**Background**

An operator of automated liquid handlers runs rows of pipetting channels over 96-well plates and repairs them in its own workshop. It needs a single-channel air displacement pipetting module. Each module rides on an existing lift, draws liquid into a disposable tip, dispenses it and throws the tip off. About 1,000 modules are needed a year.

**Goals**

- Doses up to 1000 µL, at up to 1500 µL/s, and down to 1 µL.
- Eject tips that hold on with up to 30 N, six times a minute.
- Report whether a tip is on, the air pressure while pipetting, and the moment a conductive tip touches liquid.
- The moving air seal and the nozzle can be replaced with hand tools, without opening the electronics.

**Constraints**

- Modules stand side by side with their tips 9 mm apart, and each rises and falls on its own.
- No more than 310 mm high and 85 mm deep from the lift.
- No more than 300 g, since the lift carries it at speed.
- The module's edge mounts to the lift with two M3 screws 55 mm apart. Two 2 mm dowels lie on the same line, 8 mm inside the screws. The tip's axis lies 26.5 mm from this edge.
- The host's eight-way plug, 12 x 2.6 mm, enters through the same edge. It brings 24 V DC and CAN or RS485. Average power is 8 W.
- Tips are conductive, for 10 to 1000 µL. Their collar bore widens from 5.0 to 5.15 mm.
- Indoor laboratory use. The nozzle and the outside are wiped with 70% ethanol.

## Design

**What nine millimetres leave**

The pitch rules everything. If all modules are alike, no line across them may be thicker than 9 mm. A barrel for 1 mL with a replaceable seal needs a head of about 10 mm, so it cannot stand in line with the nozzle.

I therefore make the body a plate 8.8 mm thick, with a rib 9 mm to one side of the nozzle and a groove 9 mm to the other, on both faces. The rib is 13 mm thick and holds the drive. The neighbour is of the other hand, with rib and groove exchanged, so the rib runs in its groove when one module rises. The gap is 0.2 mm at its closest: 9 - 8.8 at the plates, and 9 - 6.5 - 2.3 at the rib. The price is two versions of the module.

**A piston that fits the rib**

The rib's hollow is 11.2 mm deep. A Ø6 plunger displaces 28.3 µL per millimetre, so 38 mm give 1074 µL. Its barrel head is Ø9.9.

- At Ø8, the same seal and thread make the head Ø11.9, which does not go in.
- At Ø4, 1000 µL take 80 mm. Barrel and travel each grow by about 42 mm, which breaks the 310 mm limit.

Motor, screw and plunger stand in one line. To shorten it, the plunger is hollow and the screw dips 43 mm into it at the top of the stroke. End to end, the module would be 323 mm high; so nested it is 280 mm.

**Force and speed from a 13 mm motor**

1500 µL/s ask for 53.1 mm/s. With a screw of 1 mm lead that is 3,180 rpm, and 15,900 rpm at the motor through a 5:1 planetary stage.

Ejection sets the force: 30 N for the tip, 4.4 N for the return spring, and about 15 N allowed for friction, so 50 N. The motor gives 4.5 mN m at its peak. Through the gears (85%) and a ball screw (90%) this becomes 2π x 4.5 x 5 x 0.85 x 0.9 = 108 N. Without gears it is 25 N, less than the tip alone. A plain screw at 35% gives 42 N, also too little.

The rated force is 36 N, so ejection overloads the motor for about a third of a second. At six tips a minute its heating is (50/36)² x 0.33/10, or 6% of the rated value.

Two flanged 3 x 8 x 4 bearings carry the thrust in a small aluminium block. Two 2.5 mm dowels pass it to the frame's 1 mm wall. Their bevelled ends leave 0.75 mm bearing: 108 / (2 x 2.5 x 0.75) = 29 MPa. A wave washer preloads the bearings with 12 N. An Oldham coupling keeps side load off the gearhead. The carriage runs on a Ø3 rod, 15 mm beside the screw, in two polymer bushes.

**Keeping air in**

The seal is an FKM ring in the barrel, with a tapered gland, a spring of 11 N and a screwed cap above it. The spring takes up wear. The plunger is 316 stainless, ground and polished to Ra 0.1. Its flange floats by 0.15 mm a side under the nut, so the gland centres it and the screw does not.

From the barrel, a cross passage in the bottom block leads to the nozzle. A Ø1.3 riser takes the pressure to a sensor on the board above. The static joints have FKM rings.

**A nozzle that is also an electrode**

To feel liquid through a conductive tip, the nozzle must be insulated and still stand true. I press its steel stub into a PPS-GF40 bush, a close fit in the block. A zirconia pin keys it, and an M3 screw at 0.2 N m presses this pin with about 330 N. With 2.7 mm to the bush's edge, that holds 890 N mm. Ejection drives the inner rod, 18.5 mm from the nozzle, so it asks for 30 x 18.5 = 555 N mm. That takes 206 N of the 330 N; whether so much outlasts the screw's scatter and the bush's creep must be calculated. Gluing the stub would hold too, but the workshop could not change it.

The nozzle screws onto the stub, steel on steel. Its two beads, Ø5.05 and Ø5.2, are each 0.05 mm tight in the tip's collar. A pin from the stub meets a spring contact on the sensor board, so the block comes away without unsoldering.

**Throwing the tip off**

A second motor would add 20 g, plus a screw and a driver, to a module already at 270 g. Instead the plunger's carriage travels 7 mm past the dosing range and presses down a pusher. Two Ø2 rods, a bracket and a steel sleeve round the nozzle follow. The cost is 7 mm more stroke.

The sleeve runs on two acetal rings 51 mm apart, which take the 555 N mm as 11 N each. The rods can rise 2 mm in the pusher against light springs. A seated tip lifts them, and a flag enters a light barrier. A bronze leaf earths the rods and sleeve, so they screen the nozzle from its neighbours.

**Boards and one awkward cable**

The sensor board lies beside the mounting edge with the host connector, and the main board lies on the far side of the drive. A twelve-way flat cable must cross the ejector between them. It runs in a lane 0.5 mm deep between the cover and an acetal guard, which keeps it off the rods and the return spring.

**Making a thousand a year**

Frame, cover, block and carriage are milled from 6061. A die-cast frame would still need its bores and ring seats milled, and this volume hardly justifies a die. Milling asks for open pockets, mostly with R1.6 corners. The cover comes from 6 mm plate and keeps walls of 0.9 to 1 mm, with 0.6 to 0.7 at two reliefs. Eleven M1.6 screws hold it. Round pieces are turned; the tip flag, lug and leaf are laser-cut. Motor, ball screw, bearings, connectors and rubber rings are bought.

**Assembly and changing a seal**

Boards go into the frame first, then the drive from the front and the motor from above. The pusher follows with its springs, then the rods. The barrel slides up over the plunger from below, the block closes it, and the sleeve comes next. The cover goes on last.

For a new seal, the cover stays on. Two set screws free the sleeve and bracket, two M2.5 screws free the block, and the barrel draws out downward. The guide rod is then loose and must be held in. The nozzle unscrews by 5 mm flats while a thin spanner holds the stub by its 6 mm flats.

**Check against the brief**

- 1000 µL: met, 1074 µL.
- 1500 µL/s: not yet shown; the motor under load at 24 V, and its gearhead, must be confirmed for 15,900 rpm.
- 1 µL doses: one encoder line is 28.3/(1024 x 5) = 0.0055 µL; accuracy is to be tested by weighing.
- Ejecting 30 N, six times a minute: met by calculation, with about 50 N needed of 108 N; the friction in it is to be measured, and the key's lasting hold to be calculated.
- Tip, pressure and liquid sensing: provided, sensitivity to be tested.
- Seal and nozzle service: provided with the cover on. It is to be tried, since the barrel's head passes the flat cable with less than 0.1 mm between them. The head's square lower edge needs a bevel.
- 9 mm pitch: this module's outline leaves 0.2 mm as drawn; thickness, flatness and squareness on the lift share this, and still need limits. A row also needs the other-handed module, which is still to be designed.
- Height and depth: met, 280 of 310 and 75 of 85 mm.
- Mass: met by estimate, 270 of 300 g; to be weighed.
- Lift, plug and tip interfaces: met in size, with screws 55 mm apart, dowels 8 mm inside them and the tip's axis at 26.5 mm; the plug's slot is 14.4 x 3 mm. The tip's seal is to be tested.
- 24 V: the motor is rated for it. CAN or RS485: lines planned. The circuits for both are not in the model yet. 8 W: to be tested, once the temperature in a closed row is worked out.
- Ethanol: to be tested, above all on the soft potting round the stub's lug.

Weak spots: a dent or bow above 0.2 mm makes neighbours rub. Across the plate, only the bush's fit holds the nozzle. At the loosest limit I estimate that 8 N at its end leaves it 0.16 mm off. This fit can be 0.014 mm loose, and must be made tight throughout. The carriage meets the pusher 5.7 to 7.5 mm beside the screw, so ejection tilts the plunger in its 0.35 mm gap; how far, with the guide's play and bending, still needs a sum. There is no brake; friction holds the plunger.

design.py (build123d, millimetres) builds the pieces and their assembly, and ends with product, the parts list, where each made piece names the folder of its shop programs. Its other words: bodies: what moves as one, the first standing still; joins: how the copies of a body hold; joints: a tree, each at 0 in the pose drawn; stops: copies that meet at the end of a range; couples: gears, screws, belts and cables; followers: pushed along until they touch; springs: their two ends; cables: drawn only; order: each copy with the way it comes from, and how far; show: about six seconds of the product at work; stands: false if it is held, hung or bolted down; mounted: what a wall, door or bench holds; bends: pressed aside as the other moves; part_of: the larger machine; in_place: wound, tied or threaded where it sits; yearly: how many are made in a year; spec: the ratings, loads, sizes and flows of such a product; drives: what moves each axis; tools: tool points with their payload; unit: two parts of one bought reducer or screw; tolerances: datums, sizes and fits that matter, by piece. Part 1 of 3:

FILE: design.py
"""Slim air displacement pipetting module, 1000 uL, for stacking at 9 mm pitch.

x runs from the mounting edge, y from the middle plane toward the back. Heights are
measured from the seam between frame and bottom block, which lies at z = SEAM.
"""

import math

from build123d import *


# ---- Body
LENGTH, WIDTH, THICK = 280, 75, 13
PITCH = 9  # tip pitch of an ANSI/SLAS 4 plate with 96 wells
FRAME_H, BLOCK_H, BLOCK_R = 170, 15.5, 5
SEAM = LENGTH - FRAME_H
FACE, RIB_TOP = 4.4, THICK / 2  # the back has the same rib and groove
GROOVE_FLOOR = 2 * FACE - RIB_TOP
NOZZLE_X = 26.5
DRIVE_X, GROOVE_X = NOZZLE_X + PITCH, NOZZLE_X - PITCH  # the rib nests in the groove of the other-handed neighbour
RIB_W, GROOVE_W, FLANK = 9.2, 10.2, 30
SLOPE = math.tan(math.radians(FLANK))
FLANK_RUN = (RIB_TOP - FACE) * SLOPE
NOTCHES, NOTCH_L, NOTCH_DEEP, NOTCH_R = (8.5, 61.2), 22.5, 5.6, 2.1
LEAD_IN, SEAM_BEVEL, EDGE_BEVEL = 0.3, 0.25, 0.4

# ---- Cover, and the room under it
WALL = 1
INNER = FACE - WALL
COVER_GAP, COVER_R, COVER_INSIDE_R = 0.15, 2, 1.1
COVER_LEFT, COVER_WAIST, COVER_EAR, COVER_STEP, COVER_RIGHT = 2.2, 6.6, 11.2, 43.8, 72.9
COVER_TOE, COVER_FOOT, COVER_SHOULDER, COVER_TOP = 7.2, 11.8, 125.9, 159.3
COVER_TAB, COVER_WING = (31.9, 60.3), 88.7
HOST_Z, HOST_WINDOW = 46.2, 15.6
COVER_SCREWS = [(4.4, 123.5), (46, 157), (70.7, 157), (46, 126.3), (69.3, 117.4), (69.3, 53.4),
                (70.7, 14), (53.4, 14), (8.9, 9.5), (4.4, 56.7), (4.4, 36)]
BULGE_W, BULGE_Y = 11.4, 1.4  # the wall behind each groove
BULGE_L, BULGE_R = GROOVE_X - BULGE_W / 2, GROOVE_X + BULGE_W / 2
CHANNEL_W, CHANNEL_Y = 5.7, 5.6  # the hollow of each rib
CHANNEL_RUN = (CHANNEL_Y - INNER) * SLOPE
ROOM_LEFT, ROOM_NECK, ROOM_STEP, ROOM_RIGHT, ROOM_R = 7.2, 41.4, 48.3, 71.8, 1.6
ROOM_FOOT, ROOM_SHOULDER = COVER_FOOT - COVER_GAP, COVER_SHOULDER + COVER_GAP
ROOM_BAR, ROOM_TOP, SWITCH_WALL, BOSS_R = 16.5, 158.1, 70.6, 2.3

# ---- Threads as (diameter, pitch), and the small screws
M1_6, M2, M2_5, M3 = (1.6, 0.35), (2, 0.4), (2.5, 0.45), (3, 0.5)
NOZZLE_THREAD, NUT_THREAD, CAP_THREAD = (5, 0.5), (8, 0.5), (8.5, 0.35)
SMALL_HOLE, SINK_D = 1.8, 3.2
COVER_SCREW_L, COVER_TAP, BOARD_SCREW_L, BOARD_TAP, SET_SCREW_L = 4, 3.7, 3, 2.9, 3
DOWEL_D, DOWEL_L = 2.5, 6
DOWEL_TIGHT = DOWEL_D - 0.02  # where a dowel is pressed in

# ---- Edges
MOUNT_SCREWS, MOUNT_DOWELS, MOUNT_TAP, MOUNT_DOWEL_D, MOUNT_DOWEL_DEEP = (95, 150), (103, 142), 8, 2, 4  # M3 and 2 H7 for the lift
HOST_SLOT, HOST_SLOT_Y = (14.4, 3), -2.1  # passes the host's plug of 12 x 2.6, which stands out of the edge to be gripped
LAMP_Z, LAMP_D, LAMP_STEM = 97.5, 5.6, 3
HATCH_Z, HATCH_L, HATCH_W, HATCH_SCREWS = 69.25, 32.7, 5.2, 27.5
HATCH_SLOT, HATCH_SLOT_Y = (14, 3.2), -0.4
STRIP_T, STRIP_END = 0.5, 3.7
LEAD_WAY_W, LEAD_WAY_Z, LEAD_WAY_END, LEAD_DROP, LEAD_DROP_Z = 6.4, 160.8, 70.5, (14, 4.4), 157
LIGHTENING = [(7.6, 6.5, 13), (25.5, 4.5, 39)]  # x, diameter and depth of two holes under the strip

# ---- Gearmotor
MOTOR_D, MOTOR_BORE, MOTOR_Z, MOTOR_L, ENCODER_L = 13, 13.1, 132.4, 20.2, 8.4
GEAR_RING, GEAR_L, GEAR_RATIO = 12, 6.5, 5  # the planetary stage lies in the foot of the can
GEAR_BOSS, GEAR_BOSS_L, MOTOR_LOCK_Z = 8, 6, 130.4  # its bearing boss sits in the frame and takes the set screw
SHAFT_D, SHAFT_L, SHAFT_FLAT = 2, 3.1, 0.8
TERMINAL_D, TERMINAL_L, LEAD_Z = 10, 5, 164.4
LEAD_CAP_Z = MOTOR_Z + MOTOR_L + ENCODER_L
LEAD_CAP_L, LEAD_CAP_BORE, LEAD_CAP_DEEP, LEAD_CAP_SLOT = FRAME_H - STRIP_T - 0.1 - LEAD_CAP_Z, TERMINAL_D - 0.1, 6.6, 4.2

# ---- Screw drive
LEAD, SCREW_D, SCREW_L, JOURNAL_D, JOURNAL_L, SCREW_END_L = 1, 4, 58.6, 3, 10.6, 2.7
DOSE, EJECT, TIP_LIFT = 38, 7, 2  # 38 mm of a 6 mm plunger are 1074 uL
STROKE = DOSE + EJECT
COUPLING_Z, COUPLING_D, COUPLING_L, HUB_L, HUB_SCREW, HUB_SCREW_L, TONGUE = 117.4, 6, 8.4, 2.5, 1.3, 2, (3, 1.2)
BEARING_D, BEARING_W, BEARING_FLANGE, BEARING_LIP, BEARING_RACE, BEARING_SHIELD = 8, 4, 9.5, 0.9, 4.6, 6.8  # F693ZZ
# Washers as (outside, bore, fitted height)
BEARING_SHIM, BEARING_WAVE, PLUNGER_WAVE = (6, 3, 0.3), (9.8, 8.1, 0.5), (7.2, 4.6, 0.5)
HOUSING_Z, HOUSING_BOSS, HOUSING_LEFT, HOUSING_POST = 107.5, 10, 23.6, 7.2
SHOULDER_Z = HOUSING_Z - BEARING_LIP
LOCKNUT_Z = SHOULDER_Z + 2 * BEARING_W + BEARING_SHIM[2]
HOUSING_H = LOCKNUT_Z - BEARING_LIP - BEARING_WAVE[2] - HOUSING_Z
HOUSING_SCREWS, HOUSING_DOWELS, DOWEL_SLOT = (-6.4, 6.4), (-9.8, 9.8), 2.9
HOUSING_MIDDLE = HOUSING_Z + HOUSING_H / 2
LOCKNUT_D, LOCKNUT_H, LOCKNUT_FLATS, LOCKNUT_NOSE = 6.4, 2.3, 5, 0.4
NUT_D, NUT_L, NUT_NOSE = 10, 11, 3.2
GUIDE_X, GUIDE_D, GUIDE_L, GUIDE_SEAT = 50.5, 3, 112, 4.9
GUIDE_REACH = GUIDE_X - DRIVE_X
SLIDER_Y, POST_R, CORNER_R = 3.1, 3.1, 2.1
CARRIAGE_Z, CARRIAGE_H, CARRIAGE_LIP, CARRIAGE_HEEL, CARRIAGE_TOE = 88.8, 6, 1, 2.4, 2.8
TOE_X = (41.2, 43)  # the toe meets the pusher close beside the barrel, where it cocks the carriage least
NUT_Z = CARRIAGE_Z + CARRIAGE_H
BUFFER, BUFFER_SEAT = (3, 1), (4.9, 0.6)
CARRIAGE_POST = HOUSING_Z + BUFFER_SEAT[1] - BUFFER[1] - CARRIAGE_Z
GUIDE_BUSH_D, GUIDE_BUSH_L = 4.5, 5
GUIDE_BUSH_TIGHT, GUIDE_BUSH_PLAY = 0.04, 0.03  # the bushes are drawn free: pressing closes their bore by the interference, and the play is what is left
# At the end of the stroke the home flag stands clear of the main board, which can then be lifted out
FLAG_Y, HOME_X, HOME_Z, HOME_ARM_H, HOME_BLADE, HOME_BLADE_H = -0.7, 58.4, 92, 0.6, 1.2, 4.5

# ---- Pump
PLUNGER_D, PLUNGER_L, PLUNGER_BORE, PLUNGER_DEEP, PLUNGER_FLANGE, PLUNGER_FLOAT = 6, 59.3, 4.5, 52, 7.2, 0.3
PLUNGER_FLANGE_H = CARRIAGE_H - CARRIAGE_LIP - NUT_NOSE - PLUNGER_WAVE[2]
BARREL_BORE, BARREL_TOP, BARREL_HEAD, BARREL_SEAT, BARREL_WAIST, BARREL_NECK = 6.7, 42.3, 9.9, 10, 8.4, (13, 31)
BARREL_COLLAR, BARREL_COLLAR_Z, BARREL_SPIGOT, BARREL_SPIGOT_L, BARREL_PLAY = 10.75, 1.5, 8, 2, 0.03
BARREL_LIFT = 0.1  # the room under the collar, so that the block always seats on the frame
# Seal, gland and the polished plunger are greased with PFPE, and the spring's room is packed with it: the seal drags 2.5 N at most.
# The sensor's and the stub's rings are wiped with the same grease.
SEAL, SEAL_BORE, SEAL_Z, SEAL_LEAD = (6, 1), 7.7, 33.1, 0.6
THROAT_D, THROAT_L = 6.4, 1.3  # under the seal and in the cap
GLAND_Z, GLAND_H, GLAND_TAPER, GLAND_PLAY = 34.2, 1.5, 0.15, 0.05  # it lies on the seal, which stands 1.1 high once it is squeezed
CAP_SHANK, CAP_NOSE, CAP_HEAD, CAP_FLATS, CAP_TAP = 3.1, 0.7, 1.2, 8.6, 2.95  # the nose reaches past the thread, so that the whole spring stands in the plain bore
RELIEF_W = 0.9
FOOT_RING, RING_SEAT = (8, 1), 0.76  # face seals are squeezed by a quarter
FOOT_RING_D, FOOT_SEAT, WELL_DEEP = 10.6, RING_SEAT - BARREL_LIFT, 14
PASSAGE_Z, PLUG_X, PLUG_WAY, PLUG_HEAD, PLUG_HEAD_H, PLUG_L, PLUG_TAP = -4, 11, 6, 5.8, 2, 5.5, 6.5
PLUG_RING, PLUG_RING_D, PLUG_SLOT = (2.5, 1), 5, 1
RISER, RISER_D, RISER_DEEP, RISER_RING, RISER_RING_D, RISER_SEAT = (27.9, 2.25), 1.3, 4.6, (1.2, 0.8), 2.9, 0.6
SENSOR_Z, SENSOR_BORE, SENSOR_DEEP, SENSOR_MOUTH, SENSOR_RING = 16, 3.5, 2.35, 0.1, (1.8, 1)  # the cord spans the sensor's groove, and so cannot slip back out of the bore
SENSOR_BOSS_X, SENSOR_BOSS_Y, SENSOR_BOSS_TOP = (22.4, 30.4), 0.25, 18.6
SENSOR_CLAMP, SENSOR_CLAMP_R, HEAD_RELIEF = (24.2, 16.4), 1.6, (3.6, 1.3)  # the screw beside the sensor, its post, and its head's room in the cover
BLOCK_SCREWS, BLOCK_SCREW_L, BLOCK_SCREW_Z, BLOCK_TAP, BLOCK_HOLE, BLOCK_SINK = (5.5, 65.5), 14, -9, 5.8, 2.9, 4.9
BLOCK_DOWEL_X, BLOCK_DOWEL_DEEP = 70.5, 3.6

# ---- Nozzle; its lengths run from the tip
NOZZLE_D, NOZZLE_BORE, NOZZLE_SHOULDER = 7, 1.6, 91.3
STEM_D, STEM_L, ROOT_Z = 5.3, 78, 74
ROOT_WAIST, ROOT_STEP, ROOT_NECK, ROOT_TAPER = 6.2, (82.1, 82.5), 6.6, (84.6, 85.4)  # where the sleeve passes over it
NOZZLE_FLATS, NOZZLE_FLATS_Z, NOZZLE_FLATS_L = 5, 78.6, 3.4
# Seat for conductive tips of 10 to 1000 uL whose collar widens from 5 to 5.15: the lower bead seals, the upper one steadies the tip
TIP_BORES, TIP_GRIP, SEAT_D, SEAT_L, BEAD_L = (5, 5.15), 0.05, 4.6, 13, 0.9
BEAD_D, BEAD_Z = TIP_BORES[0] + TIP_GRIP, 4.2
UPPER_BEAD_D, UPPER_BEAD_Z = TIP_BORES[1] + TIP_GRIP, 9.1
# The stub's lengths run from its shoulder
COLLAR_H, STUB_STEP, STUB_SHANK, STUB_TIGHT, STUB_TOP = 2.8, 5.8, 5, 0.02, 13.6
COLLAR_FLATS, COLLAR_RIM = 6, 0.4  # a thin spanner holds the stub here while the nozzle is screwed on or off
STUB_RING, STUB_GROOVE, STUB_LIP = (4, 1), (11.8, 13.1), 4.8
STUB_Z = NOZZLE_SHOULDER - SEAM
STUD_L, STUD_PILOT, STUD_PILOT_L, STUD_THREAD = 7.5, 5.2, 1.5, (2.5, 6.3)
NOZZLE_RING, ROOT_TAP, ROOT_DEEP = (2.5, 1), 7.4, STUD_L + RING_SEAT
SOCKET_D, SOCKET_RECESS, SOCKET_BORE, SOCKET_DEEP = 7.2, 1.8, 6.6, 7.7
STUB_BORE, STUB_BORE_Z, STUB_BORE_DEEP, RING_MOUTH = 5.6, -7.2, 2.3, 0.2  # above the socket, for the stub's ring
INSULATOR_Z, INSULATOR_L, INSULATOR_LIP, INSULATOR_TIGHT = -14.5, 6.6, 0.6, 0.01
# A ceramic pin keys the stub, and a set screw at 0.2 N m presses it with 330 N against the far side of the socket
KEY_Z, KEY_D, KEY_L, KEY_DEEP, KEY_CLEAR, KEY_SCREW_L = -11, 2.5, 8, 1.1, 2.7, 4
KEY_WAY, KEY_TAP, KEY_REAM = (3.4, 12), 18, 23.6  # from the mounting edge
KEY_X = NOZZLE_X - STUB_SHANK / 2 + KEY_DEEP - KEY_L
# The level electrode's pin stands up through block and frame, and meets a spring contact on the sensor board
LUG_D, LUG_T, LUG_TAB, LUG_POCKET = 6.2, 0.3, 1, 2
PIN_WAY, PIN_WAY_D, PIN_D, PIN_L, PIN_SLEEVE_D, PIN_SLEEVE_L = (29.7, -3.05), 1.4, 0.8, 31, 1.3, 26.5
PIN_RELIEF, PIN_RELIEF_TOP, PIN_RELIEF_DEEP = 3, 19, 0.4  # in the cover

# ---- Ejector
SLEEVE_D, SLEEVE_BORE, SLEEVE_L, SLEEVE_Z = 8, 7.2, 73.7, 8.6 - SEAM
STRIPPER_FLANGE, STRIPPER_BEVEL = 0.8, 0.4
STRIPPER_BORE, STRIPPER_L, STRIPPER_TIGHT = 6, 3.5, 0.05
SLEEVE_GUIDE_D, SLEEVE_GUIDE_SEAT, SLEEVE_GUIDE_L, SLEEVE_GUIDE_SLIT = 7.1, 4.7, 4, 1
SLEEVE_GUIDE_GROOVES = [(z, z + SLEEVE_GUIDE_L + 0.1) for z in (15, 66)]  # from the tip
RODS, ROD_D, ROD_L, ROD_SEAT = (45, 57), 2, 77.8, 6
BRACKET_TOP, BRACKET_H, BRACKET_END_H, BRACKET_Y, NECK_Y = -29.3, 12.6, 7.2, 4, 1.6
SADDLE, BRACKET_BODY, BRACKET_KNEE, BRACKET_END = (28.3, 30.8), 40.8, 47.5, 62
BRACKET_SCREW_DOWN, GAUGE_HOLE = 2.8, 2.5
ROD_Z = BRACKET_TOP - ROD_SEAT
ROD_WAY, ROD_BUSH_D, ROD_BUSH_L, ROD_BUSH_FLANGE, ROD_BUSH_LIP, ROD_PLAY = 2.8, 4, 11.4, 5, 1, 0.3  # the play lets the rods follow the sleeve's guides
# A leaf earths the outer rod, so that the sleeve screens the nozzle; it lies in a pocket of the frame, with contact grease
EARTH_SCREW, EARTH_Y, EARTH_TAP, EARTH_LEAF, EARTH_T, EARTH_GAP = (66.5, 13.9), -0.5, 3.4, (12.1, 3.2), 0.2, 0.2
PUSHER_X, PUSHER_BACK, PUSHER_WEB = (41, 60.4), 3.2, 2.1
PUSHER_TOP = CARRIAGE_Z - CARRIAGE_TOE - DOSE
PUSHER_H, PUSHER_FOOT, PUSHER_JAW, PUSHER_SLOT = 13.5, 4, 6, 3.6
TIP_SPRING_SEAT, RETURN_SEAT, FLAG_KEY_X, FLAG_KEY, FLAG_KEY_WAY = 3.1, 2, 3.4, 1.5, 2
PUSHER_Z = PUSHER_TOP - PUSHER_H
CLIP_Z, CLIP_T, CLIP_GROOVE = PUSHER_Z + PUSHER_FOOT, 0.4, 1.5  # DIN 6799
TIP_FLAG_T, TIP_FLAG_H, TIP_FLAG_BEND, TIP_FLAG_Y, TIP_X, TIP_Z = 0.4, 5, 0.5, (-2.9, 1.9), 64.4, 44.9
STOP_X, STOP_H = (55, 60.4), 4
STOP_Z = PUSHER_Z - EJECT - STOP_H
GUARD_R, GUARD_H, GUARD_FLOOR, GUARD_BORE, GUARD_PLAY, GUARD_LANE = 3.3, 10.6, 1, 4.8, 0.1, (7, 0.5)  # the lane: wide, and deep behind the cover
# Springs as (wire, outside, active coils, free length, fitted length)
RETURN_SPRING = (0.4, 4.4, 13, 28.5, PUSHER_Z + RETURN_SEAT - ROOM_BAR - GUARD_FLOOR)
TIP_SPRING = (0.25, 2.9, 6, 7.5, PUSHER_JAW - CLIP_T - TIP_FLAG_T)
GLAND_SPRING = (0.7, 8, 1.5, 6.6, BARREL_TOP - CAP_SHANK - GLAND_Z - GLAND_H)  # 11 N; the barrel's bore keeps it 0.2 or more off the plunger

# ---- Boards and their parts
MAIN_T, MAIN_Y, BOARD_GAP, FILM_T = 1, 1.9, 0.4, 0.2
MAIN_TOP, MAIN_STEP, MAIN_STRIP, MAIN_TAB = 152, 116, 55.2, 61.2
MAIN_SCREWS = [(66, 147.5), (53, 119.5), (66, 88.5), (66, 32)]
SENSOR_T, SENSOR_Y, SENSOR_EDGE, SENSOR_TOP, HOST_X = 0.8, -0.4, 30.2, 59.2, 5.2
SENSOR_SCREWS, SENSOR_HOLE = [(9.6, 56.6), (9.6, 35.8), (26.7, 30.8), SENSOR_CLAMP], 2  # the wide holes let the sensor's ring centre the board
MOTOR_SOCKET_X, MOTOR_SOCKET_Z, LINK_Z, MAIN_LINK_X, SENSOR_LINK_X = 57.5, 151.2, 22.6, 65.2, 27.6
LEVEL_PAD, LEVEL_CONTACT = (29.2, 14.4), (1.8, 3.2, 0.1)  # the spring contact: wide, long, thick
MOTOR_SOCKET, LINK_SOCKET, HOST_SOCKET = (10, 4.3, 2.9), (8, 3.2, 1), (12, 4.2, 2)  # long, deep, high
BARRIER, BARRIER_SLOT, SWITCH, SWITCH_X, PLUG_GRIP = (4.5, 2.6, 2.9), 2, (5.4, 6.8, 2.5), 65.7, 2.6
LINK_WAYS, LINK_PITCH, LINK_T, LINK_ARCH = 12, 0.5, 0.15, 5.1

UP, DOWN, RIGHT, LEFT, BACK, FRONT = (0, 0, 1), (0, 0, -1), (1, 0, 0), (-1, 0, 0), (0, 1, 0), (0, -1, 0)
ON_BASE = (Align.CENTER, Align.CENTER, Align.MIN)


# ---- Sketches and cutters that several pieces share

def upright(y):
    """The plane at that y, with x and height as its axes."""
    return Plane.XZ.offset(-y)


def level(z):
    return Plane.XY.offset(z)


def outline(plane, corners):
    """A closed sketch through corners (u, v) or (u, v, radius)."""
    with BuildSketch(plane) as sketch:
        Polygon(*[corner[:2] for corner in corners], align=None)
        for u, v, *radius in corners:
            if radius:
                fillet(sketch.vertices().sort_by_distance((u, v, 0))[0], radius[0])
    return sketch.sketch


def box_corners(u0, v0, u1, v1, *radius):
    return [(u0, v0, *radius), (u1, v0, *radius), (u1, v1, *radius), (u0, v1, *radius)]


def half_section(steps):
    """The sketch that is revolved about z, from (diameter, z) or (diameter, z, radius)."""
    return outline(Plane.XZ, [(d / 2, *rest) for d, *rest in steps])


def tube_section(outer, inner, z0, z1, bevel=0.0, mouth=0.0):
    """The half section of a ring, with its outer edges and its mouths bevelled."""
    steps = [(inner + 2 * mouth, z0), (outer - 2 * bevel, z0), (outer, z0 + bevel), (outer, z1 - bevel),
             (outer - 2 * bevel, z1), (inner + 2 * mouth, z1), (inner, z1 - mouth), (inner, z0 + mouth)]
    return half_section(list(dict.fromkeys(steps)))


def hole(at, along, *steps, mouth=0.0):
    """A stepped hole from (diameter, depth) pairs, with a 45 degree mouth."""
    first = steps[0][0]
    section = [(0, 0), (first + 2 * mouth, 0), (first, mouth)]
    for (d, depth), (following, _) in zip(steps, [*steps[1:], (0, 0)]):
        section += [(d, depth), (following, depth)]
    with BuildPart() as cutter:
        revolve(half_section(list(dict.fromkeys(section))), Axis.Z)
    return Plane(at, z_dir=along) * cutter.part


def core(thread):
    """The tap drill."""
    return round(thread[0] - thread[1], 2)


def blind(thread, depth):
    """The steps of a blind tapped hole."""
    return (thread[0], depth), (core(thread), depth + 1.6 * thread[1])


def reamed(d, depth):
    """The steps of a blind reamed hole."""
    return (d, depth), (round(d - 0.2, 1), depth + 0.6)


def countersunk(at, along):
    return hole(at, along, (SMALL_HOLE, WALL), mouth=(SINK_D - SMALL_HOLE) / 2)


def face_line(side, rib=True):
    """One face of the body from left to right: side -1 is the front."""
    a, b, c, d = GROOVE_X - GROOVE_W / 2, GROOVE_X + GROOVE_W / 2, DRIVE_X - RIB_W / 2, DRIVE_X + RIB_W / 2
    groove = [(a, FACE), (a + FLANK_RUN, GROOVE_FLOOR), (b - FLANK_RUN, GROOVE_FLOOR), (b, FACE)]
    ridge = [(c, FACE), (c + FLANK_RUN, RIB_TOP), (d - FLANK_RUN, RIB_TOP), (d, FACE)]
    return [(x, side * y) for x, y in [(0, FACE), *groove, *(ridge if rib else []), (WIDTH, FACE)]]


def body_section(z, rib=True):
    return outline(level(z), face_line(-1, rib) + face_line(1, rib)[::-1])


def cover_outline(y, grown=0.0, window=False):
    g, out, inside = grown, COVER_R + grown, COVER_INSIDE_R - grown
    left, waist = COVER_LEFT - g, COVER_WAIST - g
    low, high = HOST_Z - HOST_WINDOW / 2, HOST_Z + HOST_WINDOW / 2
    opening = [(left, high), (waist, high, inside), (waist, low, inside), (left, low)]
    return outline(upright(y), [
        (waist, COVER_TOE - g, out), (COVER_EAR + g, COVER_TOE - g, out), (COVER_EAR + g, COVER_FOOT - g, inside),
        (COVER_RIGHT + g, COVER_FOOT - g, out), (COVER_RIGHT + g, COVER_TOP + g, out), (COVER_STEP - g, COVER_TOP + g, out),
        (COVER_STEP - g, COVER_SHOULDER + g, inside), (left, COVER_SHOULDER + g, out), (left, COVER_WING - g, out),
        (waist, COVER_WING - g, inside), (waist, COVER_TAB[1] + g, inside), (left, COVER_TAB[1] + g, out),
        *(opening if window else []), (left, COVER_TAB[0] - g, out), (waist, COVER_TAB[0] - g, inside)])


def frame_outline(y):
    notches = [corner for z in NOTCHES[::-1]
               for corner in [(0, z + NOTCH_L), (NOTCH_DEEP, z + NOTCH_L, NOTCH_R), (NOTCH_DEEP, z, NOTCH_R), (0, z)]]
    return outline(upright(y), [*box_corners(0, 0, WIDTH, FRAME_H), *notches])


def right_wall(gap=0.0):
    """The room's right wall from the bottom up, round the bosses of the cover screws."""
    r, boss, right, thick = ROOM_R - gap, BOSS_R - 0.1 + gap, ROOM_RIGHT - gap, SWITCH_WALL - gap
    (x, upper), (_, lower) = COVER_SCREWS[4:6]
    reach, low, high = BOSS_R + gap, HATCH_Z - HATCH_SCREWS / 2, HATCH_Z + HATCH_SCREWS / 2
    return [(right, lower - reach, r), (x - reach, lower - reach, boss), (x - reach, low + reach, r), (thick, low + reach, r),
            (thick, high + reach - 1), (right, high + reach + 1, r), (right, upper - reach, r),
            (x - reach, upper - reach, boss), (x - reach, upper + reach, boss), (right, upper + reach, r)]


def room_right():
    """The room from the foot of the barrel round to the motor seat."""
    r, (x, z), knee, ledge = ROOM_R, COVER_SCREWS[2], COVER_SCREWS[3][1] - BOSS_R, COVER_STEP + 1
    return [(ROOM_NECK, ROOM_FOOT, r), (ROOM_NECK, ROOM_BAR, 1), (ROOM_RIGHT, ROOM_BAR, r), *right_wall(),
            (ROOM_RIGHT, z - BOSS_R, r), (x - BOSS_R, z - BOSS_R, r), (x - BOSS_R, ROOM_TOP, r), (ROOM_STEP, ROOM_TOP, r),
            (ROOM_STEP, z - BOSS_R, r), (ledge, z - BOSS_R, r), (ledge, knee + 2 * BOSS_R, r), (ROOM_STEP, knee + 2 * BOSS_R, r), (ROOM_STEP, knee, 2), (ROOM_NECK, knee, 0.4), (ROOM_NECK, ROOM_SHOULDER, r)]


def frame_pockets():
    """The pockets under the cover, each a sketch on its floor, the shallowest first."""
    r, b, half = ROOM_R, BOSS_R - 0.1, HOST_WINDOW / 2
    (_, upper), (_, lower), (post_x, post_z), _ = SENSOR_SCREWS
    (sensor_l, sensor_r), sensor_top = SENSOR_BOSS_X, SENSOR_BOSS_TOP
    room = [*room_right(), (ROOM_LEFT, ROOM_SHOULDER, r), (ROOM_LEFT, HOST_Z + half, 0.5), (COVER_LEFT - COVER_GAP, HOST_Z + half, r),
            (COVER_LEFT - COVER_GAP, HOST_Z - half, r), (ROOM_LEFT, HOST_Z - half, 0.5), (ROOM_LEFT, ROOM_FOOT, r)]
    left_posts = [corner for z in (upper, lower) for corner in [
        (ROOM_LEFT, z + BOSS_R, r), (BULGE_L, z + BOSS_R, b), (BULGE_L, z - BOSS_R, b), (ROOM_LEFT, z - BOSS_R, r)]]
    band = [(ROOM_LEFT, ROOM_FOOT, r), (sensor_l, ROOM_FOOT, r), (sensor_l, sensor_top, b), (DRIVE_X, sensor_top, r),
            (DRIVE_X, post_z - BOSS_R, r), (post_x - BOSS_R, post_z - BOSS_R, b), (post_x - BOSS_R, post_z + BOSS_R, b),
            (DRIVE_X, post_z + BOSS_R, r), (DRIVE_X, ROOM_SHOULDER, r), (ROOM_LEFT, ROOM_SHOULDER, r), *left_posts]
    main = [*room_right(), (BULGE_R, ROOM_SHOULDER, r), (BULGE_R, post_z + BOSS_R, r), (post_x + BOSS_R, post_z + BOSS_R, b),
            (post_x + BOSS_R, post_z - BOSS_R, b), (BULGE_R, post_z - BOSS_R, r), (BULGE_R, sensor_top, r),
            (sensor_r, sensor_top, b), (sensor_r, ROOM_FOOT, r)]
    with BuildSketch(upright(INNER)) as floor:
        add(outline(Plane.XY, main))
        with Locations(*MAIN_SCREWS):
            Circle(BOSS_R, mode=Mode.SUBTRACT)
        for z in (PUSHER_TOP, STOP_Z):  # the pusher's two stops
            add(outline(Plane.XY, box_corners(STOP_X[0], z, STOP_X[1], z + STOP_H, 0.8)), mode=Mode.SUBTRACT)
    with BuildSketch(upright(SENSOR_BOSS_Y)) as sensor_seat:
        add(outline(Plane.XY, box_corners(GROOVE_X, ROOM_FOOT, DRIVE_X, sensor_top + 3, r)))
        with Locations(SENSOR_CLAMP):
            Circle(SENSOR_CLAMP_R, mode=Mode.SUBTRACT)
    spans = [(ROOM_FOOT, lower - BOSS_R), (lower + BOSS_R, upper - BOSS_R), (upper + BOSS_R, ROOM_SHOULDER)]
    return [cover_outline(-INNER, COVER_GAP), outline(upright(SENSOR_Y), room), sensor_seat.sketch,
            outline(upright(BULGE_Y), band), outline(upright(MAIN_Y), main), floor.sketch,
            *[outline(upright(INNER), box_corners(ROOM_LEFT, z0, BULGE_L, z1, r)) for z0, z1 in spans]]


def channel_floor():
    end = 2.2
    return outline(upright(CHANNEL_Y), box_corners(DRIVE_X - CHANNEL_W / 2, ROOM_FOOT + end, DRIVE_X + CHANNEL_W / 2, ROOM_SHOULDER - end, ROOM_R))


def slot(plane, centre, length, width, turn=0):
    with BuildSketch(plane) as sketch:
        with Locations(centre):
            SlotOverall(length, width, rotation=turn)
    return sketch.sketch


def lead_ways():
    """The motor leads' way under the top strip, and their drop to the main board."""
    return [slot(level(LEAD_WAY_Z), ((DRIVE_X + LEAD_WAY_END) / 2, 0), LEAD_WAY_END - DRIVE_X, LEAD_WAY_W),
            slot(level(LEAD_DROP_Z), (MOTOR_SOCKET_X, 0), *LEAD_DROP)]


def hatch_pockets():
    return [slot(Plane.YZ.offset(WIDTH - WALL), (0, HATCH_Z), HATCH_L + 2 * COVER_GAP, HATCH_W + 2 * COVER_GAP, 90),
            slot(Plane.YZ.offset(SWITCH_WALL - 0.3), (HATCH_SLOT_Y, HATCH_Z), *HATCH_SLOT, 90)]


def host_slot():
    long, high = HOST_SLOT
    return outline(Plane.YZ.offset(COVER_LEFT + 0.3), box_corners(HOST_SLOT_Y - high / 2, HOST_Z - long / 2, HOST_SLOT_Y + high / 2, HOST_Z + long / 2, 1.05))


def pin_relief():
    """The cover's relief in front of the level electrode's pin, on its floor."""
    foot = COVER_FOOT - PIN_RELIEF
    return slot(upright(-INNER - PIN_RELIEF_DEEP), (PIN_WAY[0], (foot + PIN_RELIEF_TOP) / 2), PIN_RELIEF_TOP - foot, PIN_RELIEF, 90)


def earth_pocket():
    """The earth leaf's pocket, on its floor; it opens the outer rod's bore above the bush."""
    (x, z), (long, wide) = EARTH_SCREW, EARTH_LEAF
    return slot(upright(EARTH_Y), (x - (long - wide) / 2, z), long + 2 * EARTH_GAP, wide + 2 * EARTH_GAP)


# ---- Housing

def make_frame():
    with BuildPart() as frame:
        extrude(body_section(0), MOTOR_Z, dir=UP)
        extrude(body_section(MOTOR_Z, rib=False), FRAME_H - MOTOR_Z, dir=UP)
        chamfer([edge for edge in frame.edges().filter_by(Axis.Z) if min(edge.center().X, WIDTH - edge.center().X) < 0.01], EDGE_BEVEL)
        extrude(frame_outline(0), THICK, both=True, mode=Mode.INTERSECT)
        for pocket in [*frame_pockets(), earth_pocket()]:
            extrude(pocket, THICK, dir=FRONT, mode=Mode.SUBTRACT)
        extrude(channel_floor(), CHANNEL_Y - INNER, taper=-FLANK, mode=Mode.SUBTRACT)
        extrude(slot(upright(INNER), (DRIVE_X + HOUSING_DOWELS[1], HOUSING_MIDDLE), DOWEL_SLOT, DOWEL_D), WALL, dir=BACK, mode=Mode.SUBTRACT)
        # Top edge: the strip's recess and the motor leads' ways
        extrude(outline(level(FRAME_H), box_corners(STRIP_END, -THICK, WIDTH - STRIP_END, THICK)), STRIP_T, dir=DOWN, mode=Mode.SUBTRACT)
        for way in lead_ways():
            extrude(way, FRAME_H - LEAD_DROP_Z, dir=UP, mode=Mode.SUBTRACT)
        # Side edges
        for pocket in hatch_pockets():
            extrude(pocket, PITCH, dir=RIGHT, mode=Mode.SUBTRACT)
        extrude(host_slot(), PITCH, dir=LEFT, mode=Mode.SUBTRACT)
        add([
            hole((DRIVE_X, 0, FRAME_H), DOWN, (MOTOR_BORE, FRAME_H - MOTOR_Z)),
            hole((DRIVE_X, 0, MOTOR_Z), DOWN, (GEAR_BOSS, GEAR_BOSS_L + 3), mouth=LEAD_IN),
            *[hole((x, 0, FRAME_H), DOWN, (d, deep)) for x, d, deep in LIGHTENING],
            hole((DRIVE_X, -RIB_TOP, MOTOR_LOCK_Z), BACK, (M2_5[0], RIB_TOP - 2)),
            hole((WIDTH, 0, LAMP_Z), LEFT, (LAMP_D + 0.1, WALL), (LAMP_STEM, WIDTH - ROOM_RIGHT + 1)),
            *[hole((WIDTH - WALL, 0, HATCH_Z + side * HATCH_SCREWS / 2), LEFT, *blind(M1_6, COVER_TAP + 0.5)) for side in (-1, 1)],
            *[hole((0, 0, z), RIGHT, *blind(M3, MOUNT_TAP + 0.3), mouth=LEAD_IN) for z in MOUNT_SCREWS],
            *[hole((0, 0, z), RIGHT, *reamed(MOUNT_DOWEL_D, MOUNT_DOWEL_DEEP), mouth=LEAD_IN) for z in MOUNT_DOWELS],
            *[hole((x, -INNER, z), BACK, *blind(M1_6, COVER_TAP)) for x, z in COVER_SCREWS],
            # Inside and underneath
            *[hole((x, MAIN_Y, z), BACK, (M1_6[0], FACE)) for x, z in MAIN_SCREWS],
            *[hole((x, SENSOR_Y, z), BACK, *blind(M1_6, BOARD_TAP)) for x, z in SENSOR_SCREWS],
            hole((EARTH_SCREW[0], EARTH_Y, EARTH_SCREW[1]), BACK, *blind(M1_6, EARTH_TAP)),
            *[countersunk((DRIVE_X + dx, FACE, HOUSING_MIDDLE), FRONT) for dx in HOUSING_SCREWS],
            hole((DRIVE_X + HOUSING_DOWELS[0], INNER, HOUSING_MIDDLE), BACK, (DOWEL_D, WALL)),
            hole((RISER[0], SENSOR_BOSS_Y, SENSOR_Z), BACK, *reamed(SENSOR_BORE, SENSOR_DEEP), mouth=SENSOR_MOUTH),
            hole((*RISER, 0), UP, (RISER_D, SENSOR_Z - 0.9)),
            hole((*PIN_WAY, 0), UP, (PIN_WAY_D, ROOM_FOOT + 0.7)),
            hole((DRIVE_X, 0, 0), UP, (BARREL_COLLAR + 0.15, BARREL_COLLAR_Z), (BARREL_SEAT, ROOM_BAR)),
            hole((GUIDE_X, 0, 0), UP, (GUIDE_D, ROOM_BAR + 1), mouth=LEAD_IN),
            *[hole((x, 0, 0), UP, (ROD_BUSH_FLANGE + 0.2, ROD_BUSH_LIP + 0.1), (ROD_BUSH_D, ROOM_BAR + 1)) for x in RODS],
            *[hole((x, 0, 0), UP, *blind(M2_5, BLOCK_TAP)) for x in BLOCK_SCREWS],
            hole((BLOCK_DOWEL_X, 0, 0), UP, *reamed(DOWEL_D, BLOCK_DOWEL_DEEP), mouth=LEAD_IN),
        ], mode=Mode.SUBTRACT)
    return frame.part


def make_cover():
    a, b = DRIVE_X - CHANNEL_W / 2, DRIVE_X + CHANNEL_W / 2
    inside = [(0, -INNER), (BULGE_L, -INNER), (BULGE_L, -BULGE_Y), (BULGE_R, -BULGE_Y), (BULGE_R, -INNER),
              (a - CHANNEL_RUN, -INNER), (a, -CHANNEL_Y), (b, -CHANNEL_Y), (b + CHANNEL_RUN, -INNER), (WIDTH, -INNER)]
    with BuildPart() as cover:
        extrude(outline(level(0), face_line(-1) + inside[::-1]), FRAME_H, dir=UP)
        extrude(cover_outline(0, window=True), THICK, dir=FRONT, mode=Mode.INTERSECT)
        extrude(pin_relief(), WALL, dir=BACK, mode=Mode.SUBTRACT)
        add(hole((SENSOR_CLAMP[0], -BULGE_Y, SENSOR_CLAMP[1]), FRONT, HEAD_RELIEF), mode=Mode.SUBTRACT)
        add([countersunk((x, -FACE, z), BACK) for x, z in COVER_SCREWS], mode=Mode.SUBTRACT)
    return cover.part


def block_outline(y):
    return outline(upright(y), [(0, -BLOCK_H, BLOCK_R), (WIDTH, -BLOCK_H, BLOCK_R), (WIDTH, 0), (0, 0)])


LUG_REACH = math.hypot(PIN_WAY[0] - NOZZLE_X, PIN_WAY[1])
LUG_TURN = math.degrees(math.atan2(PIN_WAY[1], PIN_WAY[0] - NOZZLE_X))


def lug_way(plane, x):
    """The pocket round the lug's tab, from the nozzle's axis at x."""
    return slot(plane, (x + (PIN_WAY[0] - NOZZLE_X) / 2, PIN_WAY[1] / 2), LUG_REACH + LUG_POCKET, LUG_POCKET, LUG_TURN)


def make_bottom_block():
    with BuildPart() as block:
        extrude(body_section(0), BLOCK_H, dir=DOWN)
        chamfer(block.faces().sort_by(Axis.Z)[-1].edges(), SEAM_BEVEL)
        extrude(block_outline(0), THICK, both=True, mode=Mode.INTERSECT)
        extrude(lug_way(level(-BLOCK_H), NOZZLE_X), SOCKET_RECESS, dir=UP, mode=Mode.SUBTRACT)
        add([
            # The air path: barrel's well, cross passage, nozzle's socket and the riser to the pressure sensor
            hole((DRIVE_X, 0, 0), DOWN, (FOOT_RING_D, FOOT_SEAT), (BARREL_SPIGOT, BARREL_SPIGOT_L + 0.2), (BARREL_BORE, WELL_DEEP)),
            hole((0, 0, PASSAGE_Z), RIGHT, (PLUG_WAY, PLUG_X), (PLUG_RING_D, PLUG_X + RING_SEAT), (M3[0], PLUG_X + PLUG_TAP), (core(M3), DRIVE_X - 2.4)),
            hole((NOZZLE_X, 0, -BLOCK_H), UP, (SOCKET_D, SOCKET_RECESS), *reamed(SOCKET_BORE, SOCKET_DEEP)),
            hole((NOZZLE_X, 0, STUB_BORE_Z), UP, *reamed(STUB_BORE, STUB_BORE_DEEP), mouth=RING_MOUTH),
            hole((*RISER, 0), DOWN, (RISER_RING_D, RISER_SEAT), (RISER_D, RISER_DEEP)),
            # The stub's key, the level electrode's pin, rods and fastenings
            hole((0, 0, KEY_Z), RIGHT, KEY_WAY, (M3[0], KEY_TAP), (KEY_D, KEY_REAM)),
            hole((*PIN_WAY, -BLOCK_H), UP, (PIN_WAY_D, BLOCK_H)),
            *[hole((x, 0, 0), DOWN, (ROD_WAY, BLOCK_H)) for x in RODS],
            *[hole((x, 0, -BLOCK_H), UP, (BLOCK_SINK, BLOCK_H + BLOCK_SCREW_Z), (BLOCK_HOLE, BLOCK_H)) for x in BLOCK_SCREWS],
            hole((BLOCK_DOWEL_X, 0, 0), DOWN, *reamed(DOWEL_TIGHT, BLOCK_DOWEL_DEEP), mouth=LEAD_IN),
        ], mode=Mode.SUBTRACT)
    return block.part


def make_top_strip():
    with BuildPart() as strip:
        extrude(body_section(0, rib=False), STRIP_T, dir=UP)
        with Locations((WIDTH / 2, 0, 0)):
            Box(WIDTH - 2 * (STRIP_END + COVER_GAP), THICK, STRIP_T, align=ON_BASE, mode=Mode.INTERSECT)
        with Locations((DRIVE_X, 0, 0)):
            Cylinder(MOTOR_D / 2, STRIP_T, align=ON_BASE)
    return strip.part


def make_switch_cover():
    with BuildPart() as hatch:
        extrude(slot(level(0), (0, 0), HATCH_L, HATCH_W), WALL)
        add([countersunk((side * HATCH_SCREWS / 2, 0, WALL), DOWN) for side in (-1, 1)], mode=Mode.SUBTRACT)
    return hatch.part


def make_lead_cap():
    with BuildPart() as cap:
        revolve(half_section([(LEAD_CAP_BORE + 0.4, 0), (MOTOR_D - 0.5, 0), (MOTOR_D, 0.25), (MOTOR_D, LEAD_CAP_L - 0.2), (MOTOR_D - 0.4, LEAD_CAP_L),
                              (0, LEAD_CAP_L), (0, LEAD_CAP_DEEP), (LEAD_CAP_BORE, LEAD_CAP_DEEP), (LEAD_CAP_BORE, 0.2)]), Axis.Z)
        with Locations((0, MOTOR_D / 2, 0)):  # the leads' slot
            Box(LEAD_CAP_SLOT, MOTOR_D, LEAD_CAP_DEEP - 0.6, align=ON_BASE, mode=Mode.SUBTRACT)
    return cap.part


def make_status_window():
    with BuildPart() as window:
        revolve(half_section([(0, 0), (LAMP_D, 0, 0.5), (LAMP_D, -WALL), (LAMP_STEM + 0.08, -WALL), (LAMP_STEM + 0.08, -3), (LAMP_STEM - 0.6, -3.3), (0, -3.3)]), Axis.Z)
    return window.part


# ---- Gearmotor: one bought unit, its origin on the face that sits on the frame

def make_motor_stator():
    low, high = GEAR_L + 1, MOTOR_L - 1
    with BuildPart() as stator:
        revolve(half_section([(GEAR_RING, 0), (MOTOR_D - 0.6, 0), (MOTOR_D, 0.3), (MOTOR_D, MOTOR_L - 0.2), (MOTOR_D - 0.4, MOTOR_L), (1.54, MOTOR_L),
                              (1.54, high), (6.6, high), (6.6, low), (1.54, low), (1.54, GEAR_L), (GEAR_RING, GEAR_L)]), Axis.Z)
    return stator.part


def make_motor_rotor():
    sun, low, high = GEAR_L - 3, GEAR_L + 1.1, MOTOR_L - 1.1
    with BuildPart() as rotor:  # magnet, shaft, sun pinion and the encoder's magnet
        revolve(half_section([(0, sun), (2.5, sun), (2.5, GEAR_L - 0.3), (1.5, GEAR_L - 0.3), (1.5, low), (6, low), (6, high), (1.5, high),
                              (1.5, MOTOR_L + 1), (5, MOTOR_L + 1), (5, MOTOR_L + 3.5), (0, MOTOR_L + 3.5)]), Axis.Z)
    return rotor.part


def make_encoder():
    top = MOTOR_L + ENCODER_L
    with BuildPart() as encoder:
        revolve(half_section([(7, MOTOR_L), (MOTOR_D - 0.4, MOTOR_L), (MOTOR_D, MOTOR_L + 0.2), (MOTOR_D, top - 0.2), (MOTOR_D - 0.4, top), (TERMINAL_D, top),
                              (TERMINAL_D, top + TERMINAL_L - 0.4), (TERMINAL_D - 0.8, top + TERMINAL_L), (0, top + TERMINAL_L), (0, MOTOR_L + 4.5), (7, MOTOR_L + 4.5)]), Axis.Z)
    return encoder.part


def make_gearhead():
    d, end, ring = GEAR_BOSS - 0.02, -GEAR_BOSS_L, GEAR_RING - 2
    with BuildPart() as gearhead:  # ring gear and bearing boss
        revolve(half_section([(ring, GEAR_L), (GEAR_RING, GEAR_L), (GEAR_RING, 0), (d, 0), (d, end + 0.3), (d - 0.6, end), (SHAFT_D + 0.03, end),
                              (SHAFT_D + 0.03, 1.2), (ring, 1.2)]), Axis.Z)
        with Locations((0, SET_SCREW_L - RIB_TOP - 1, end)):  # flat for the set screw
            Box(GEAR_BOSS, 2, GEAR_BOSS_L, align=ON_BASE, mode=Mode.SUBTRACT)
    return gearhead.part


def make_gearhead_shaft():
    end, top, carrier = -GEAR_BOSS_L - SHAFT_L, GEAR_L - 0.4, GEAR_RING - 2.4
    with BuildPart() as shaft:  # planet carrier and output shaft
        revolve(half_section([(0, top - 3), (2.9, top - 3), (2.9, top), (carrier, top), (carrier, 1.3), (SHAFT_D - 0.01, 1.3), (SHAFT_D - 0.01, end + 0.2),
                              (SHAFT_D - 0.4, end), (0, end)]), Axis.Z)
        with Locations((0, -SHAFT_FLAT - 1, end)):
            Box(SHAFT_D, 2, SHAFT_L - 0.7, align=ON_BASE, mode=Mode.SUBTRACT)
    return shaft.part


# ---- Screw drive

def make_coupling_hub():
    with BuildPart() as hub:
        Cylinder(COUPLING_D / 2, HUB_L, align=ON_BASE)
        with Locations((0, 0, HUB_L)):
            Box(COUPLING_D, *TONGUE, rotation=(0, 0, 45), align=ON_BASE)
        Cylinder(COUPLING_D / 2, COUPLING_L, align=ON_BASE, mode=Mode.INTERSECT)
        add([hole((0, 0, 0), UP, (SHAFT_D, COUPLING_L)), hole((0, -COUPLING_D / 2, HUB_SCREW), BACK, (M2[0], COUPLING_D / 2))], mode=Mode.SUBTRACT)
    return hub.part


def make_coupling_disc():
    length, (width, height) = COUPLING_L - 2 * HUB_L, TONGUE
    with BuildPart() as disc:  # it slides on the hubs' tongues, so that the gearhead's bearing takes no side load
        Cylinder(COUPLING_D / 2, length, align=ON_BASE)
        for z, turn in ((0, 45), (length - height - 0.1, -45)):
            with Locations((0, 0, z)):
                Box(2 * COUPLING_D, width, height + 0.1, rotation=(0, 0, turn), align=ON_BASE, mode=Mode.SUBTRACT)
    return disc.part

def make_ball_screw():
    top, journal, end = JOURNAL_L + SCREW_END_L, JOURNAL_D, SHAFT_D - 0.01
    with BuildPart() as screw:
        revolve(half_section([(0, -SCREW_L), (SCREW_D - 0.8, -SCREW_L), (SCREW_D, 0.4 - SCREW_L), (SCREW_D, 0), (journal, 0), (journal, JOURNAL_L - 0.3),
                              (journal - 0.6, JOURNAL_L), (end, JOURNAL_L), (end, top - 0.2), (end - 0.4, top), (0, top)]), Axis.Z)
        with Locations((0, -SHAFT_FLAT - 1, JOURNAL_L + 0.5)):
            Box(SHAFT_D, 2, SCREW_END_L, align=ON_BASE, mode=Mode.SUBTRACT)
    return screw.part


def make_ball_nut():
    d = NUT_THREAD[0]
    with BuildPart() as nut:
        revolve(half_section([(SCREW_D + 0.04, -NUT_NOSE), (d - 0.6, -NUT_NOSE), (d, 0.3 - NUT_NOSE), (d, 0), (NUT_D, 0), (NUT_D, NUT_L - 0.3),
                              (NUT_D - 0.6, NUT_L), (SCREW_D + 0.04, NUT_L)]), Axis.Z)
        with Locations((-5.5, 0, NUT_L - 3), (5.5, 0, NUT_L - 3)):  # spanner flats
            Box(2, NUT_D, 3, align=ON_BASE, mode=Mode.SUBTRACT)
    return nut.part


def make_bearing_inner():
    with BuildPart() as ring:
        revolve(tube_section(BEARING_RACE, JOURNAL_D, 0, BEARING_W), Axis.Z)
    return ring.part


def make_bearing_outer():
    with BuildPart() as ring:
        revolve(half_section([(BEARING_SHIELD, 0), (BEARING_FLANGE, 0), (BEARING_FLANGE, BEARING_LIP), (BEARING_D, BEARING_LIP), (BEARING_D, BEARING_W - 0.2),
                              (BEARING_D - 0.4, BEARING_W), (BEARING_SHIELD, BEARING_W), (BEARING_SHIELD, BEARING_W - 0.2), (BEARING_RACE + 0.06, BEARING_W - 0.2),
                              (BEARING_RACE + 0.06, 0.2), (BEARING_SHIELD, 0.2)]), Axis.Z)
    return ring.part


def make_washer(outside, bore, height):
    with BuildPart() as washer:
        revolve(tube_section(outside, bore, 0, height), Axis.Z)
    return washer.part


def two_flats(across, z, height):
    """What is milled away to leave two spanner flats square to y."""
    with BuildPart() as flats:
        with Locations((0, -across / 2 - 2, z), (0, across / 2 + 2, z)):
            Box(3 * across, 4, height, align=ON_BASE)
    return flats.part


def make_locknut():
    with BuildPart() as nut:  # it clamps both inner rings and their shim against the screw's shoulder, with thread lock
        revolve(half_section([(M3[0], 0), (BEARING_RACE, 0), (BEARING_RACE, LOCKNUT_NOSE), (LOCKNUT_D, LOCKNUT_NOSE), (LOCKNUT_D, LOCKNUT_H - 0.2),
                              (LOCKNUT_D - 0.4, LOCKNUT_H), (M3[0], LOCKNUT_H)]), Axis.Z)
        add(two_flats(LOCKNUT_FLATS, 0, LOCKNUT_H), mode=Mode.SUBTRACT)
    return nut.part


def bar_with_boss(z, corners, boss):
    """A bar in plan, blended into a round boss on the screw's axis."""
    with BuildSketch(level(z)) as plan:
        add(outline(Plane.XY, corners))
        Circle(boss / 2)
        fillet([v for v in plan.vertices() if abs(math.hypot(v.X, v.Y) - boss / 2) < 1e-4 and abs(v.Y) > 1], CORNER_R)
    return plan.sketch


def housing_plan(z):
    return bar_with_boss(z, box_corners(HOUSING_LEFT - DRIVE_X, -SLIDER_Y, GUIDE_REACH + POST_R, INNER, 0.5), HOUSING_BOSS)


def make_bearing_block():
    with BuildPart() as block:
        extrude(housing_plan(0), HOUSING_POST, dir=UP)
        extrude(outline(level(HOUSING_H), box_corners(-WIDTH, -THICK, GUIDE_REACH - POST_R, THICK)), HOUSING_POST, dir=UP, mode=Mode.SUBTRACT)
        add([hole((0, 0, 0), UP, (BEARING_D, HOUSING_H), mouth=0.2), hole((0, 0, HOUSING_H), DOWN, (BEARING_D, 1), mouth=0.2),
             hole((GUIDE_REACH, 0, 0), UP, BUFFER_SEAT), hole((GUIDE_REACH, 0, BUFFER_SEAT[1]), UP, *reamed(GUIDE_D, GUIDE_SEAT - BUFFER_SEAT[1]), mouth=LEAD_IN),
             *[hole((dx, INNER, HOUSING_H / 2), FRONT, *blind(M1_6, COVER_TAP)) for dx in HOUSING_SCREWS],
             *[hole((dx, INNER, HOUSING_H / 2), FRONT, (DOWEL_TIGHT, INNER + SLIDER_Y), mouth=0.2) for dx in HOUSING_DOWELS]], mode=Mode.SUBTRACT)
    return block.part


def carriage_plan(z):
    post, end = GUIDE_REACH + POST_R, HOME_X + HOME_BLADE / 2 - DRIVE_X
    return bar_with_boss(z, [(0, -SLIDER_Y), (end, -SLIDER_Y), (end, FLAG_Y), (post, FLAG_Y, CORNER_R), (post, SLIDER_Y, 1), (0, SLIDER_Y)], NUT_D)


def carriage_post(z):
    with BuildSketch(level(z)) as post:
        with Locations((GUIDE_REACH, 0)):
            RectangleRounded(2 * POST_R, 2 * SLIDER_Y, 1)
    return post.sketch


def home_blade(z):
    return outline(level(z), box_corners(HOME_X - HOME_BLADE / 2 - DRIVE_X, -SLIDER_Y, HOME_X + HOME_BLADE / 2 - DRIVE_X, FLAG_Y))


def across(z, x0, x1):
    """A band across the carriage, between two of the product's x."""
    return outline(level(z), box_corners(x0 - DRIVE_X, -THICK, x1 - DRIVE_X, THICK))


def make_carriage():
    with BuildPart() as carriage:
        extrude(carriage_plan(-CARRIAGE_TOE), CARRIAGE_TOE + CARRIAGE_H, dir=UP)
        extrude(across(HOME_ARM_H, GUIDE_X + POST_R, WIDTH), CARRIAGE_H, dir=UP, mode=Mode.SUBTRACT)
        extrude(carriage_post(0), CARRIAGE_POST, dir=UP)
        extrude(home_blade(0), HOME_BLADE_H, dir=UP)
        extrude(across(0, 0, TOE_X[0]), CARRIAGE_TOE, dir=DOWN, mode=Mode.SUBTRACT)
        extrude(across(-CARRIAGE_HEEL, TOE_X[1], WIDTH), CARRIAGE_TOE, dir=DOWN, mode=Mode.SUBTRACT)
        add([hole((0, 0, CARRIAGE_H), DOWN, (NUT_THREAD[0], NUT_NOSE + 0.7), (core(NUT_THREAD), CARRIAGE_H - CARRIAGE_LIP), (PLUNGER_D + PLUNGER_FLOAT, CARRIAGE_H)),
             hole((GUIDE_REACH, 0, CARRIAGE_POST), DOWN, (GUIDE_BUSH_D, CARRIAGE_POST + CARRIAGE_HEEL), mouth=0.2),
             hole((GUIDE_REACH, 0, -CARRIAGE_HEEL), UP, (GUIDE_BUSH_D, 1), mouth=0.2)], mode=Mode.SUBTRACT)
    return carriage.part


def make_guide_bush():
    with BuildPart() as bush:
        revolve(tube_section(GUIDE_BUSH_D + GUIDE_BUSH_TIGHT, GUIDE_D + GUIDE_BUSH_TIGHT + GUIDE_BUSH_PLAY, 0, GUIDE_BUSH_L, 0.2), Axis.Z)
    return bush.part


def make_pin(d, length, bevel):
    with BuildPart() as pin:
        Cylinder(d / 2, length, align=ON_BASE)
        chamfer(pin.edges().filter_by(GeomType.CIRCLE), bevel)
    return pin.part


def make_guide_rod():
    return make_pin(GUIDE_D - 0.01, GUIDE_L, LEAD_IN)


# ---- Pump

def make_plunger():
    with BuildPart() as plunger:  # hollow, so that the screw dips into it; the flange floats under a wave washer, and the gland centres it
        end, top = PLUNGER_FLANGE_H - PLUNGER_L, PLUNGER_FLANGE_H
        revolve(half_section([(0, end), (PLUNGER_D - 0.7, end), (PLUNGER_D, end + 1), (PLUNGER_D, 0), (PLUNGER_FLANGE, 0), (PLUNGER_FLANGE, top - 0.2),
                              (PLUNGER_FLANGE - 0.4, top), (PLUNGER_BORE + 0.4, top), (PLUNGER_BORE, top - 0.2), (PLUNGER_BORE, top - PLUNGER_DEEP), (0, top - PLUNGER_DEEP)]), Axis.Z)
    return plunger.part


def seal_seat():
    """From the barrel's mouth down: the thread's core, which guides the spring from end to end, a lead-in for the seal, and its bore."""
    mouth, spring_foot = core(CAP_THREAD), GLAND_Z + GLAND_H
    return [(mouth, BARREL_TOP), (mouth, spring_foot), (SEAL_BORE, spring_foot - SEAL_LEAD), (SEAL_BORE, SEAL_Z), (THROAT_D, SEAL_Z)]


def make_barrel():
    land, spigot, foot, (low, high) = BARREL_SEAT - BARREL_PLAY, BARREL_SPIGOT - BARREL_PLAY, -BARREL_SPIGOT_L, BARREL_NECK
    with BuildPart() as barrel:  # the foot ring lifts the collar against the frame
        revolve(half_section([(BARREL_BORE, foot), (spigot - 0.6, foot), (spigot, foot + 0.3), (spigot, BARREL_LIFT), (BARREL_COLLAR, BARREL_LIFT), (BARREL_COLLAR, BARREL_COLLAR_Z),
                              (land, BARREL_COLLAR_Z), (land, low), (BARREL_WAIST, low), (BARREL_WAIST, high), (BARREL_HEAD, high),
                              (BARREL_HEAD, BARREL_TOP - 0.2), (BARREL_HEAD - 0.4, BARREL_TOP), *seal_seat(),
                              (THROAT_D, SEAL_Z - THROAT_L), (BARREL_BORE, SEAL_Z - THROAT_L)]), Axis.Z)
        add(hole((0, 0, BARREL_TOP), DOWN, (CAP_THREAD[0], CAP_TAP)), mode=Mode.SUBTRACT)
    return barrel.part


def make_gland():
    bore, outside = PLUNGER_D + GLAND_PLAY, SEAL_BORE - GLAND_PLAY
    with BuildPart() as gland:
        revolve(half_section([(bore, GLAND_TAPER), (SEAL_BORE - 0.5, 0), (outside - 0.2, 0), (outside, 0.1), (outside, GLAND_H), (bore + 0.6, GLAND_H), (bore, GLAND_H - LEAD_IN)]), Axis.Z)
    return gland.part


def make_barrel_cap():
    d, root, start = CAP_THREAD[0], core(CAP_THREAD) - 0.15, CAP_NOSE - CAP_SHANK
    with BuildPart() as cap:
        revolve(half_section([(THROAT_D, -CAP_SHANK), (root - 0.2, -CAP_SHANK), (root, 0.1 - CAP_SHANK), (root, start), (d, start + 0.25), (d, -RELIEF_W), (root, -RELIEF_W), (root, 0), (BARREL_HEAD, 0),
                              (BARREL_HEAD, CAP_HEAD - 0.2), (BARREL_HEAD - 0.4, CAP_HEAD), (THROAT_D + 0.6, CAP_HEAD), (THROAT_D, CAP_HEAD - 0.3)]), Axis.Z)
        add(two_flats(CAP_FLATS, 0, CAP_HEAD), mode=Mode.SUBTRACT)
    return cap.part


def make_passage_plug():
    d, neck = M3[0], PLUG_RING[0] - 0.1
    with BuildPart() as plug:
        revolve(half_section([(0, -PLUG_L), (d - 0.8, -PLUG_L), (d, 0.4 - PLUG_L), (d, -1.2), (neck, -1.2), (neck, 0), (PLUG_HEAD, 0),
                              (PLUG_HEAD, PLUG_HEAD_H - 0.3), (PLUG_HEAD - 0.6, PLUG_HEAD_H), (0, PLUG_HEAD_H)]), Axis.Z)
        with Locations((0, 0, PLUG_HEAD_H - PLUG_SLOT)):
            Box(PLUG_SLOT, PLUG_HEAD, PLUG_SLOT, align=ON_BASE, mode=Mode.SUBTRACT)
    return plug.part


def make_spring(wire, outside, coils, free, fitted):
    with BuildPart() as spring:
        revolve(tube_section(outside, outside - 2 * wire, 0, fitted), Axis.Z)
    return spring.part


def make_gland_spring():
    return make_spring(*GLAND_SPRING)


def make_return_spring():
    return make_spring(*RETURN_SPRING)


def make_tip_spring():
    return make_spring(*TIP_SPRING)


# ---- Nozzle

def make_nozzle():
    beads = [step for d, z in ((BEAD_D, BEAD_Z), (UPPER_BEAD_D, UPPER_BEAD_Z)) for step in ((d, z - BEAD_L), (d, z), (SEAT_D, z + BEAD_L))]
    beads.insert(3, (SEAT_D, UPPER_BEAD_Z - 2 * BEAD_L - 0.3))
    with BuildPart() as nozzle:
        revolve(half_section([(NOZZLE_BORE, 0), (2.2, 0), (4.1, 0.7, 1.5), (4.7, 2.6), *beads, (SEAT_D, SEAT_L),
                              (STEM_D, SEAT_L + 0.6), (STEM_D, STEM_L - 0.3), (STEM_D - 0.6, STEM_L), (NOZZLE_BORE, STEM_L)]), Axis.Z)
        for groove in SLEEVE_GUIDE_GROOVES:
            revolve(tube_section(SLEEVE_D, SLEEVE_GUIDE_SEAT, *groove), Axis.Z, mode=Mode.SUBTRACT)
    return nozzle.part
